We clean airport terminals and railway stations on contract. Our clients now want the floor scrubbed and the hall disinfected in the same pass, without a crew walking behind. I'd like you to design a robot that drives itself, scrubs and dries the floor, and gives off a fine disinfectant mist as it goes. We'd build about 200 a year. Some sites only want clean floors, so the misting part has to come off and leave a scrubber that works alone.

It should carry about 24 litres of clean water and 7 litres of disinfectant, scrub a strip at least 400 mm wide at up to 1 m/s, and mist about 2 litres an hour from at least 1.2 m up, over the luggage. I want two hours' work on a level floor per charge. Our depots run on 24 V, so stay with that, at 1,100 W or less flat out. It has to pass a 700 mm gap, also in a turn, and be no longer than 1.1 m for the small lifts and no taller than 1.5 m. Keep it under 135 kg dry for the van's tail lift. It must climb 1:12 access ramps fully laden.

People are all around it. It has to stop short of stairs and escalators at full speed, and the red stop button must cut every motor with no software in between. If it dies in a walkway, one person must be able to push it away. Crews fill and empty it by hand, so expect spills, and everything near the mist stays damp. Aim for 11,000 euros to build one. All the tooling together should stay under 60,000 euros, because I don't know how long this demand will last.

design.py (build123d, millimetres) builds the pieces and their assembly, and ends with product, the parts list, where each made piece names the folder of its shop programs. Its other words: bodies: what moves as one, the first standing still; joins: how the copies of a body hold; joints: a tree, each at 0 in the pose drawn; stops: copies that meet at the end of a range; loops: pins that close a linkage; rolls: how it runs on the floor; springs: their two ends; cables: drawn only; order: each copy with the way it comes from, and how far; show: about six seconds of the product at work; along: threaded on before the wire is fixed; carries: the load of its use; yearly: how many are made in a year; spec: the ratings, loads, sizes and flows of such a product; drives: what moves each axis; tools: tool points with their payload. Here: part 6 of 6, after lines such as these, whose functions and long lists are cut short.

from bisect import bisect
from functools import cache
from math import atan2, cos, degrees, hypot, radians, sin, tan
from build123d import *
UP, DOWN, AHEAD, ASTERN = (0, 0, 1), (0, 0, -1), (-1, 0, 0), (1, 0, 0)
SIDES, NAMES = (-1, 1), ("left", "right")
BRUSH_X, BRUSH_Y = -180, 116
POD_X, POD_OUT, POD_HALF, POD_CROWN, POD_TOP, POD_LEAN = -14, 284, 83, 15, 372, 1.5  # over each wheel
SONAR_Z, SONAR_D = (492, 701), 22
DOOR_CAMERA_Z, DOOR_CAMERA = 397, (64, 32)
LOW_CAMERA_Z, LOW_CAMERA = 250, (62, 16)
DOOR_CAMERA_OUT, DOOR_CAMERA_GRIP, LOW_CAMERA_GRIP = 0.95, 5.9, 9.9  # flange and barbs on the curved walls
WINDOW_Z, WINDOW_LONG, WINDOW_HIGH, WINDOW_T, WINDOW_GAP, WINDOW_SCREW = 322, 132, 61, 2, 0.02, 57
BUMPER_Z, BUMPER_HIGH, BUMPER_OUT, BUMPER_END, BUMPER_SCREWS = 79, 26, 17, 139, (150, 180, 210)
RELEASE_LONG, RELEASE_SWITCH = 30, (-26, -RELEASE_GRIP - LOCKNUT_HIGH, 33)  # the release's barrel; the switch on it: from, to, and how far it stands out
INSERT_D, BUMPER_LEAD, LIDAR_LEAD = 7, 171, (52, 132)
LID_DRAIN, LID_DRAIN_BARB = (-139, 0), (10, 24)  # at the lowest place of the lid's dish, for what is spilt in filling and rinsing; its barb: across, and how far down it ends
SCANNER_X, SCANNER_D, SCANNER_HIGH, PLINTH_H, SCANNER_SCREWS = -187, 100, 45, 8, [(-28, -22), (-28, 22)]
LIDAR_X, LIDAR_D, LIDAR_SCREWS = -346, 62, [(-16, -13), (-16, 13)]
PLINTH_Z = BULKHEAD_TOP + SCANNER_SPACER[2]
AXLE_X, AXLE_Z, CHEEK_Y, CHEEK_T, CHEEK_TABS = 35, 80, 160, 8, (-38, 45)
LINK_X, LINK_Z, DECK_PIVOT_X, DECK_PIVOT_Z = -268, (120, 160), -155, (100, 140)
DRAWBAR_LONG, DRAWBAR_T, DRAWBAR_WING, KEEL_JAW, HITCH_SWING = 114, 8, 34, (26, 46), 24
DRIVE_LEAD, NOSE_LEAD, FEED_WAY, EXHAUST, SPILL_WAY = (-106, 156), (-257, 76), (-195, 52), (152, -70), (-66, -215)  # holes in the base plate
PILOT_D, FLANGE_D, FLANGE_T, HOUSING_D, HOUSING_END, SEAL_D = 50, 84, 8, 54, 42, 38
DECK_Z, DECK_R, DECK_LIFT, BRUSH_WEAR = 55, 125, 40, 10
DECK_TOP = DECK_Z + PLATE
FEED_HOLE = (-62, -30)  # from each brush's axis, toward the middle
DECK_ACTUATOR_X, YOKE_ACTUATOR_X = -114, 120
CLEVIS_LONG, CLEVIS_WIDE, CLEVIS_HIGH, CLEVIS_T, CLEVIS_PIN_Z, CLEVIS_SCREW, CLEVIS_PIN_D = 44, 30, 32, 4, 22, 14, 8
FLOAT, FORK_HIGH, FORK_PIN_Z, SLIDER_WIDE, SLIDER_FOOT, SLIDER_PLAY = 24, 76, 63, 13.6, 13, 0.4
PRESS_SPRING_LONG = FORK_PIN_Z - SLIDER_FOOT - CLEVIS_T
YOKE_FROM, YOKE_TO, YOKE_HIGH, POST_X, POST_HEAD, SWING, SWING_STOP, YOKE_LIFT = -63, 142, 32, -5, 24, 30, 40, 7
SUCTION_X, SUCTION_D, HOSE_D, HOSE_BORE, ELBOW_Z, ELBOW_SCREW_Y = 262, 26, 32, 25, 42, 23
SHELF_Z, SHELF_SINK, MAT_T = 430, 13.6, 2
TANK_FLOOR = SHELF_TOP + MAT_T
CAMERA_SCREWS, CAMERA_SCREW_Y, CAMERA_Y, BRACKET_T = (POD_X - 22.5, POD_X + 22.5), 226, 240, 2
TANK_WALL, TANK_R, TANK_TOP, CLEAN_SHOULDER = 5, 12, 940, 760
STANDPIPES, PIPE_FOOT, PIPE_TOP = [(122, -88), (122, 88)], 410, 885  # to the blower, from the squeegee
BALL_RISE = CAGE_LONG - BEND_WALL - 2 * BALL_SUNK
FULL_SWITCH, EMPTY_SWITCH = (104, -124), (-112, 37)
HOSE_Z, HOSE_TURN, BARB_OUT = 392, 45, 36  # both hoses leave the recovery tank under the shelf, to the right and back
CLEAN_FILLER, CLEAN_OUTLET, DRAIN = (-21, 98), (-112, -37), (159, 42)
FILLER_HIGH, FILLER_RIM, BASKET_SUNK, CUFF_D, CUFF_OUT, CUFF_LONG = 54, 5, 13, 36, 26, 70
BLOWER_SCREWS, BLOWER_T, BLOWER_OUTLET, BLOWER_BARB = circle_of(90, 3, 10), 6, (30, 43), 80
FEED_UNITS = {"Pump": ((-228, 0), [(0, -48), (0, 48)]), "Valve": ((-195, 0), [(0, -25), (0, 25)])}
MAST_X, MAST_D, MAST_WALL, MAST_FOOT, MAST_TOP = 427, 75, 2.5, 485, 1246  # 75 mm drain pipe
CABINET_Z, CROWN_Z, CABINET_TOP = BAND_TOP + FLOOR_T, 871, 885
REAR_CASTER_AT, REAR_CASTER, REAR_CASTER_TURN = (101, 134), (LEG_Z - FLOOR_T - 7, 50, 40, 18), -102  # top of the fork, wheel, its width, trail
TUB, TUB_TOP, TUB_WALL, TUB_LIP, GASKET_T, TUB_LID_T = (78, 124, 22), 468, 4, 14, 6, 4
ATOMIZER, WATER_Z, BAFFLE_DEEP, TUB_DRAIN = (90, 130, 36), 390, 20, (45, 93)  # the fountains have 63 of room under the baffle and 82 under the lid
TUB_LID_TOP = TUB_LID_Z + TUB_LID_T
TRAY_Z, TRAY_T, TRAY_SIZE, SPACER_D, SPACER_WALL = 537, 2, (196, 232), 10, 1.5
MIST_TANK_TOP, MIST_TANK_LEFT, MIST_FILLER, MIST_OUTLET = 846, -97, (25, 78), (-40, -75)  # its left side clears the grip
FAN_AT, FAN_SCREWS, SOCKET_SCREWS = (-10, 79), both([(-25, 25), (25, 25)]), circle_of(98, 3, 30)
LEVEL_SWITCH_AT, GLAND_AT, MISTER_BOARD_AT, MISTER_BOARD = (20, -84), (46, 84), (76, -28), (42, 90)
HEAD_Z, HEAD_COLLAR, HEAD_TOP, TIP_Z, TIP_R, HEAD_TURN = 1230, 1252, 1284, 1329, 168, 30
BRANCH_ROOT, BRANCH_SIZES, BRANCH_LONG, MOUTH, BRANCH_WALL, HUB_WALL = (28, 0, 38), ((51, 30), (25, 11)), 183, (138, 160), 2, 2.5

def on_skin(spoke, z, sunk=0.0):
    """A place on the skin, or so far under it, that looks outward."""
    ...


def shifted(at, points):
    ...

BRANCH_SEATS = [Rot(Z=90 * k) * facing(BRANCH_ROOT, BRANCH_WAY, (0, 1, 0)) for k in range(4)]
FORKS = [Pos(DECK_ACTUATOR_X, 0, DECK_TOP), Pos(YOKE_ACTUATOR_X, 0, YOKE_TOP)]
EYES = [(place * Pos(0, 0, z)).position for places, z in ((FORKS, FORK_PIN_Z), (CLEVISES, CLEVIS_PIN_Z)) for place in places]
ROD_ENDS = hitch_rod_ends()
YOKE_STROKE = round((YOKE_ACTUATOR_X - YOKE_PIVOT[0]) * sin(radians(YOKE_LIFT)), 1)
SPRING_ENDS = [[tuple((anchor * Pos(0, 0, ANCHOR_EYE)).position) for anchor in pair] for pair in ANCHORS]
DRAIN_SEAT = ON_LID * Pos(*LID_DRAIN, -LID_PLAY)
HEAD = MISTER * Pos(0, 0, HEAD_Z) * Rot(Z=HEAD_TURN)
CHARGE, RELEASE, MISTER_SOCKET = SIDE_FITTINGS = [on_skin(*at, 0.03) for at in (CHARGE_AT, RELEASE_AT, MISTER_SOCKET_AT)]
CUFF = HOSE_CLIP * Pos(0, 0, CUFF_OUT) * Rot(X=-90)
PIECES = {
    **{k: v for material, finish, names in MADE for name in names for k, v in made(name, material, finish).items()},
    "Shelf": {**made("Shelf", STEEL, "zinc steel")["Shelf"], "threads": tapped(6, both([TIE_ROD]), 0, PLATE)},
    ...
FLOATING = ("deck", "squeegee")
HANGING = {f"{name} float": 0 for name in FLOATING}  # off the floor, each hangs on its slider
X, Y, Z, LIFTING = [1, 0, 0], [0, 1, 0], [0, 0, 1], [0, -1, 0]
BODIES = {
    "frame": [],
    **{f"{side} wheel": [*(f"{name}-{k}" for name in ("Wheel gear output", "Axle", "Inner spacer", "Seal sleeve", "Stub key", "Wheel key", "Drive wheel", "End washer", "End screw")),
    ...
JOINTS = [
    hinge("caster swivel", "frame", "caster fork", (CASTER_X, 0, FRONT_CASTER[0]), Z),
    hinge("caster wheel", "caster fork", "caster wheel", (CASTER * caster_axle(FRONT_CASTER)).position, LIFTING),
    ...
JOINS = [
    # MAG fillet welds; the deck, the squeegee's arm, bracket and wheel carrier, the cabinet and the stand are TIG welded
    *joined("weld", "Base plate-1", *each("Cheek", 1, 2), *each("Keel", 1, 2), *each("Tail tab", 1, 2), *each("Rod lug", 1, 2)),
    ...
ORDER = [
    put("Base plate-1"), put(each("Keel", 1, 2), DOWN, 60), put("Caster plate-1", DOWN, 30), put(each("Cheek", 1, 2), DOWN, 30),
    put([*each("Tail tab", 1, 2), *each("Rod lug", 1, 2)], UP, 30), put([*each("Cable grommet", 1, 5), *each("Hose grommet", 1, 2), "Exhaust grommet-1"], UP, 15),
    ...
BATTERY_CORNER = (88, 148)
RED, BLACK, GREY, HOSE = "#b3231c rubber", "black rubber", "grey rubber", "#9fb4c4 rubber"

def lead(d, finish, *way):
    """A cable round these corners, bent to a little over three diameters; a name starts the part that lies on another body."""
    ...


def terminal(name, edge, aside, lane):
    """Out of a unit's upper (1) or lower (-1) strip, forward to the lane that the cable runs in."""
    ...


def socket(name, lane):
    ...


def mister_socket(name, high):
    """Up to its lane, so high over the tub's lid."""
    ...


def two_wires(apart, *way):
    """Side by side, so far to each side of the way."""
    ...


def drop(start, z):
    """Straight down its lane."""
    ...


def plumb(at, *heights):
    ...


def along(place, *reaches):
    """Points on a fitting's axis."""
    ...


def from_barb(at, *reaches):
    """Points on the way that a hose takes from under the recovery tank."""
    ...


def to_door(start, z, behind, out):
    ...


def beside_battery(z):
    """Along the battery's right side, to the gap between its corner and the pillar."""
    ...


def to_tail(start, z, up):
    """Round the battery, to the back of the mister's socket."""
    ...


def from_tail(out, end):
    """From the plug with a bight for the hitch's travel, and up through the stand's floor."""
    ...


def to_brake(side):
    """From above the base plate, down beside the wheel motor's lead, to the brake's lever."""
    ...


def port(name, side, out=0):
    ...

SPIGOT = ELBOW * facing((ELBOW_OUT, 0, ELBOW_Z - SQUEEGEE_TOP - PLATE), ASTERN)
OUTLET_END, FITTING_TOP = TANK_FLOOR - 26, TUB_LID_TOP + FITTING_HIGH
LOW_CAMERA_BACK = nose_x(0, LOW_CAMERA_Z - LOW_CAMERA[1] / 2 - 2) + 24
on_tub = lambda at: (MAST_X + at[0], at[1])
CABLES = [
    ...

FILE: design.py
    lead(3, GREY, *drop(terminal("Safety relay", -1, 16, -258), 440), *plumb((NOSE_LEAD[0], NOSE_LEAD[1] + 5), 320, 165), (-277, 53, 115), (-277, 52, 74),
         (-345, 42, 76), *along(on_skin(BUMPER_LEAD, BUMPER_Z), -14, 0)),

    *(lead(9, BLACK, *drop(terminal("Wheel driver", -1, aside, lane), z), *plumb((DRIVE_LEAD[0] + 2, side * DRIVE_LEAD[1]), z - 45, 160), *plumb((AXLE_X, side * 120), 160, AXLE_Z + FLANGE_D / 2))
      for side, aside, lane, z in ((-1, -28, -212, 415), (1, 18, -240, 410))),
    *(lead(8, BLACK, *drop(terminal("Brush driver", -1, aside, lane), 425), (BRUSH_X, side * BRUSH_Y, 335), "deck", (BRUSH_X, side * BRUSH_Y, DECK_TOP + 170))
      for side, aside, lane in ((-1, -18, -255), (1, 12, -227))),
    lead(6, BLACK, *drop(terminal("Brush driver", -1, -6, -250), 385), *beside_battery(335), (BATTERY_CORNER[0], STANDPIPES[0][1] + 40, 270), *plumb(STANDPIPES[0], 270, SHELF_Z - 118)),
    lead(5, GREY, *drop(socket("deck actuator", -214), 470), (-214, 0, 440), (-214, 0, 379), "deck actuator", (DECK_ACTUATOR_X - 56, 0, 379)),
    lead(5, GREY, *drop(socket("squeegee actuator", -214), 398), *beside_battery(390), (BATTERY_CORNER[0], 80, 390), (YOKE_ACTUATOR_X - 2, 45, 379), "squeegee actuator", (YOKE_ACTUATOR_X - 2, 17.5, 379)),
    lead(4, GREY, *drop(socket("pump", -222), 380), *plumb((FEED_UNITS["Pump"][0][0], -15), 300, port("Pump", 0)[2] + 12)),
    lead(4, GREY, *drop(socket("valve", -229), 360), (-205, 22, 340), *plumb((FEED_UNITS["Valve"][0][0] + 1, -9), 345, port("Valve", 0)[2] + 12)),
    *two_wires((0, 1, 1), *socket("full", -200), (-200, -124, 756), (-140, -176, 769), *plumb((0, -180), 769, TANK_TOP + 11), (FULL_SWITCH[0] - 40, FULL_SWITCH[1], TANK_TOP + 11), (FULL_SWITCH[0] - 6, FULL_SWITCH[1], TANK_TOP + 11)),
    *two_wires((0, 1.25, 0), *drop(socket("empty", -222), 415), *plumb(EMPTY_SWITCH, 404, TANK_FLOOR - 14)),

    lead(5, GREY, *plumb((SCANNER_X, 0), PLINTH_Z + PLINTH_H, 762), *plumb((-166, -45), 762, 745)),
    lead(4, GREY, *drop(terminal("Computer", -1, 4, -254), 470), *plumb((NOSE_LEAD[0] - 5, NOSE_LEAD[1] - 3), 330, 170), (-268, *LIDAR_LEAD), (-312, *LIDAR_LEAD),
         (LIDAR_X + LIDAR_D / 2 * cos(radians(57)), LIDAR_D / 2 * sin(radians(57)), LIDAR_LEAD[1])),
    *(lead(4, GREY, *drop(terminal("Computer", -1, aside, lane), z), (-165, side * 157, 372), (POD_X, side * 157, 372), (POD_X, side * 205, 372), (POD_X, side * 205, WINDOW_Z), (POD_X, side * CAMERA_Y, WINDOW_Z))
      for side, aside, lane, z in ((-1, -40, -222, 420), (1, 34, -272, 372))),
    lead(4, GREY, *drop(terminal("Computer", -1, -10, -238), 420), (-264, -20, 340), (-264, -20, LOW_CAMERA_Z), (LOW_CAMERA_BACK, -20, LOW_CAMERA_Z)),

    lead(4, GREY, *to_door([*terminal("Computer", -1, -24, -244), (-268, -60, 450)], DOOR_CAMERA_Z, 24 - DOOR_CAMERA_OUT, 24)),
    lead(3, GREY, *to_door([*socket("upper sonar", -206), (-215, 40, 670)], SONAR_Z[1], 19.5, 22)),
    lead(3, GREY, *to_door([*socket("lower sonar", -226), (-256, 40, 600), (-280, 40, 500)], SONAR_Z[0], 19.5, 14)),

    lead(8, BLACK, *terminal("Fuse box", -1, 18, -240), *along(CHARGE, -60, -20)),
    lead(3, GREY, *drop(socket("pilot", -200), 530), *along(CHARGE * Pos(0, 6, 0), -42, -20)),
    lead(7, BLACK, *to_tail(terminal("Fuse box", -1, 34, -224), 300, -3)),
    lead(4, GREY, *to_tail(socket("mister", -238), 312, 4)),
    lead(7, BLACK, *from_tail(0, mister_socket("supply", 41))),
    lead(4, GREY, *from_tail(6, mister_socket("enable", 51))),
    lead(5, BLACK, "mister", *mister_socket("atomizer", 33), *plumb(on_tub(GLAND_AT), TUB_LID_TOP + 33, 385), (MAST_X + 34, 55, 365), (MAST_X + 34, 55, CABINET_Z + TUB_WALL + ATOMIZER[2])),
    lead(3, BLACK, "mister", *mister_socket("fan", 25), *((MAST_X + x, y, TUB_LID_TOP + z) for x, y, z in ((58, -20, 25), (50, FAN_AT[1] - 15, 11), (FAN_AT[0] + 30, FAN_AT[1] - 15, 11)))),
    lead(3, GREY, "mister", *mister_socket("level", 35), *plumb(on_tub(LEVEL_SWITCH_AT), TUB_LID_TOP + 35, FITTING_TOP)),

    # The brake release's Bowden cables
    lead(5, BLACK, *along(RELEASE * Pos(0, 3, 0), -RELEASE_LONG, -54), (-140, 60, 330), (-140, 40, 282), (-140, -70, 282), *to_brake(-1)),
    lead(5, BLACK, *along(RELEASE * Pos(0, -3, 0), -RELEASE_LONG, -51), (-151, 154, 304), *to_brake(1)),

    # Hoses: suction, in a bight of 650 that lets the squeegee swing and lift; drain, up to its clip, and let down into a sink to empty the tank; the blower's exhaust, out under the base plate;
    # tank to pump and valve; valve to each brush, in a bight that lets the deck sink; the mister's tank to its float valve. The 32 mm hoses have a bore of 25. Their cuffs and clips are not drawn
    lead(HOSE_D, "dark grey rubber", "squeegee", *along(SPIGOT, 0, 36), "frame", (296, 255, 95), *from_barb(STANDPIPES[1], 225, BARB_OUT)),
    lead(HOSE_D, "dark grey rubber", *from_barb(DRAIN, BARB_OUT, 170), *along(CUFF, -170, -CUFF_LONG / 2)),
    lead(HOSE_D, "dark grey rubber", *plumb(shifted(STANDPIPES[0], [BLOWER_OUTLET])[0], SHELF_Z - BLOWER_BARB, 325), *plumb(EXHAUST, 240, 180)),
    lead(10, HOSE, *plumb(CLEAN_OUTLET, OUTLET_END, 318), *plumb(port("Pump", -1, 36)[:2], 318, port("Pump", -1)[2]), port("Pump", -1)),
    lead(10, HOSE, port("Pump", 1), port("Pump", 1, 34), (*port("Pump", 1, 34)[:2], 322), *plumb(FEED_UNITS["Valve"][0], 322, port("Valve", 0)[2] + 20)),
    *(lead(8, HOSE, port("Valve", side), *plumb((FEED_WAY[0], side * FEED_WAY[1]), port("Valve", side)[2], 165), (-235, side * FEED_WAY[1], 150), (-240, side * 115, 145),
           "deck", *plumb((BRUSH_X + FEED_HOLE[0], side * (BRUSH_Y + FEED_HOLE[1])), 90, DECK_Z)) for side in SIDES),
    lead(12, HOSE, "mister", *plumb(on_tub(MIST_OUTLET), TRAY_Z + TRAY_T - 26, FITTING_TOP)),
    # The lid's drain falls all the way, outside the tanks and clear of the electrics, to the floor ahead of the squeegee. It slides in its grommet when the lid is raised
    lead(12, HOSE, *along(DRAIN_SEAT, -LID_DRAIN_BARB[1], -LID_DRAIN_BARB[1] - 37), (-70, -187, 903), (30, -197, 870), (30, -207, 440), (30, -207, 320), *plumb(SPILL_WAY, 250, 130)),
]


product = {
    "name": "Autonomous floor scrubber with a coupled disinfectant mister",
    "yearly": 200,
    "pieces": PIECES,
    "bodies": BODIES,
    "joins": JOINS,
    "joints": JOINTS,
    "loops": [{"between": ["upper link", "deck"], "at": [DECK_PIVOT_X, 0, DECK_PIVOT_Z[1]], "axis": Y},
              *({"between": [f"{name} rod", f"{name} slider"], "at": list(eye), "axis": Y} for name, eye in zip(FLOATING, EYES)),
              {"between": ["hitch rod", "mister"], "at": list(ROD_ENDS[1]), "axis": Y}],
    "stops": [*({"joint": "squeegee swing", "at": s * SWING, "between": ["Arm head-1", "Swing stop-1"]} for s in SIDES),
              *({"joint": "hitch", "at": s * HITCH_SWING, "between": ["Drawbar-1", "Keel-1"]} for s in SIDES),
              *({"joint": f"{name} float", "at": at, "between": [f"Slider-{k}", f"Float fork-{k}"]} for k, name in enumerate(FLOATING, 1) for at in (0, FLOAT)),
              *({"joint": "float ball", "at": at, "between": ["Float ball-1", "Float shutoff-1"]} for at in (0, BALL_RISE))],
    "springs": [{"copy": f"Centring spring-{k}", "from": ["squeegee", list(a)], "to": ["frame", list(b)]} for k, (a, b) in enumerate(SPRING_ENDS, 1)]
    + [{"copy": f"Pressure spring-{k}", "from": [on, list(along(fork, CLEVIS_T)[0])], "to": [f"{name} slider", list(along(fork, CLEVIS_T + PRESS_SPRING_LONG)[0])]}
       for k, (name, on, fork) in enumerate(zip(FLOATING, ("deck", "yoke"), FORKS), 1)],
    # Wheels: 0.64 N m x 25 x 0.85. Brushes: 0.48 N m x 11 x 0.95.
    "drives": [*({"joint": f"{side} wheel", "by": [f"Wheel gearmotor-{k}", f"Wheel gear output-{k}"], "rated": 13.5, "peak": 34, "speed": 720, "brake": True} for k, side in enumerate(NAMES, 1)),
               *({"joint": f"{side} brush", "by": [f"Brush gearmotor-{k}", f"Brush gear output-{k}"], "rated": 5, "peak": 10, "speed": 1620} for k, side in enumerate(NAMES, 1)),
               {"joint": "deck lift", "by": ["Deck actuator-1", "Deck actuator rod-1"], "rated": 750, "peak": 750, "speed": 12},
               {"joint": "squeegee lift", "by": ["Squeegee actuator-1", "Squeegee actuator rod-1"], "rated": 750, "peak": 750, "speed": 12}],
    "rolls": {"along": list(AHEAD), "wheels": [["left wheel", "Drive wheel-1"], ["right wheel", "Drive wheel-2"], ["caster wheel", "Front caster wheel-1"]]},
    "tools": [{"on": "Clean tank-1", "at": [-45, 0, 635], "payload_kg": 24}, {"on": "Mist tank-1", "at": [MAST_X - 19, 10, 690], "payload_kg": 7}],
    "carries": [{"on": ["Clean tank-1"], "newtons": 240}, {"on": ["Recovery tank-1"], "newtons": 170}, {"on": ["Mist tank-1"], "newtons": 70}],
    "cables": CABLES,
    "order": ORDER,
    "show": [{"move": {"deck lift": DECK_LIFT, "squeegee lift": YOKE_STROKE, **HANGING, "left rear swivel": -REAR_CASTER_TURN, "right rear swivel": -REAR_CASTER_TURN}, "seconds": 1.2},
             {"move": {"roll": 150, "left rear wheel": 344, "right rear wheel": 344}, "seconds": 0.8},
             {"move": {"deck lift": 0, "squeegee lift": 0, **HANGING, "left brush": 360, "right brush": -360}, "seconds": 1},
             {"move": {"deck lift": -FLOAT / 2, "deck float": FLOAT / 2, "squeegee lift": -FLOAT / 2, "squeegee float": FLOAT / 2, "left brush": 720, "right brush": -720}, "seconds": 0.5},
             {"move": {"roll": 600, "left brush": 1800, "right brush": -1800, "squeegee swing": 18, "left rear wheel": 1375, "right rear wheel": 1375}, "seconds": 1.2, "steady": True},
             {"move": {"roll": 1050, "left brush": 3240, "right brush": -3240, "squeegee swing": -18, "left rear wheel": 2406, "right rear wheel": 2406}, "seconds": 1.2, "steady": True},
             {"move": {"roll": 1200, "left brush": 3960, "right brush": -3960, "squeegee swing": 0, "left rear wheel": 2750, "right rear wheel": 2750}, "seconds": 0.7}],
    "spec": {"grams": 120000,
             "size": [None, 568, TIP_Z], "volts": 24, "watts": 1100, "run_hours": 2,  # 1100 W at most, flat out; about 750 W on a level floor
             "flows": [{"of": "air", "bar": 0.001, "in": [MAST_X + FAN_AT[0] + 20, FAN_AT[1], TUB_LID_TOP + 12], "bore": 6,
                        "out": list((HEAD * BRANCH_SEATS[0] * Pos(0, 0, MOUTH[0] - 4)).position)}]},
}
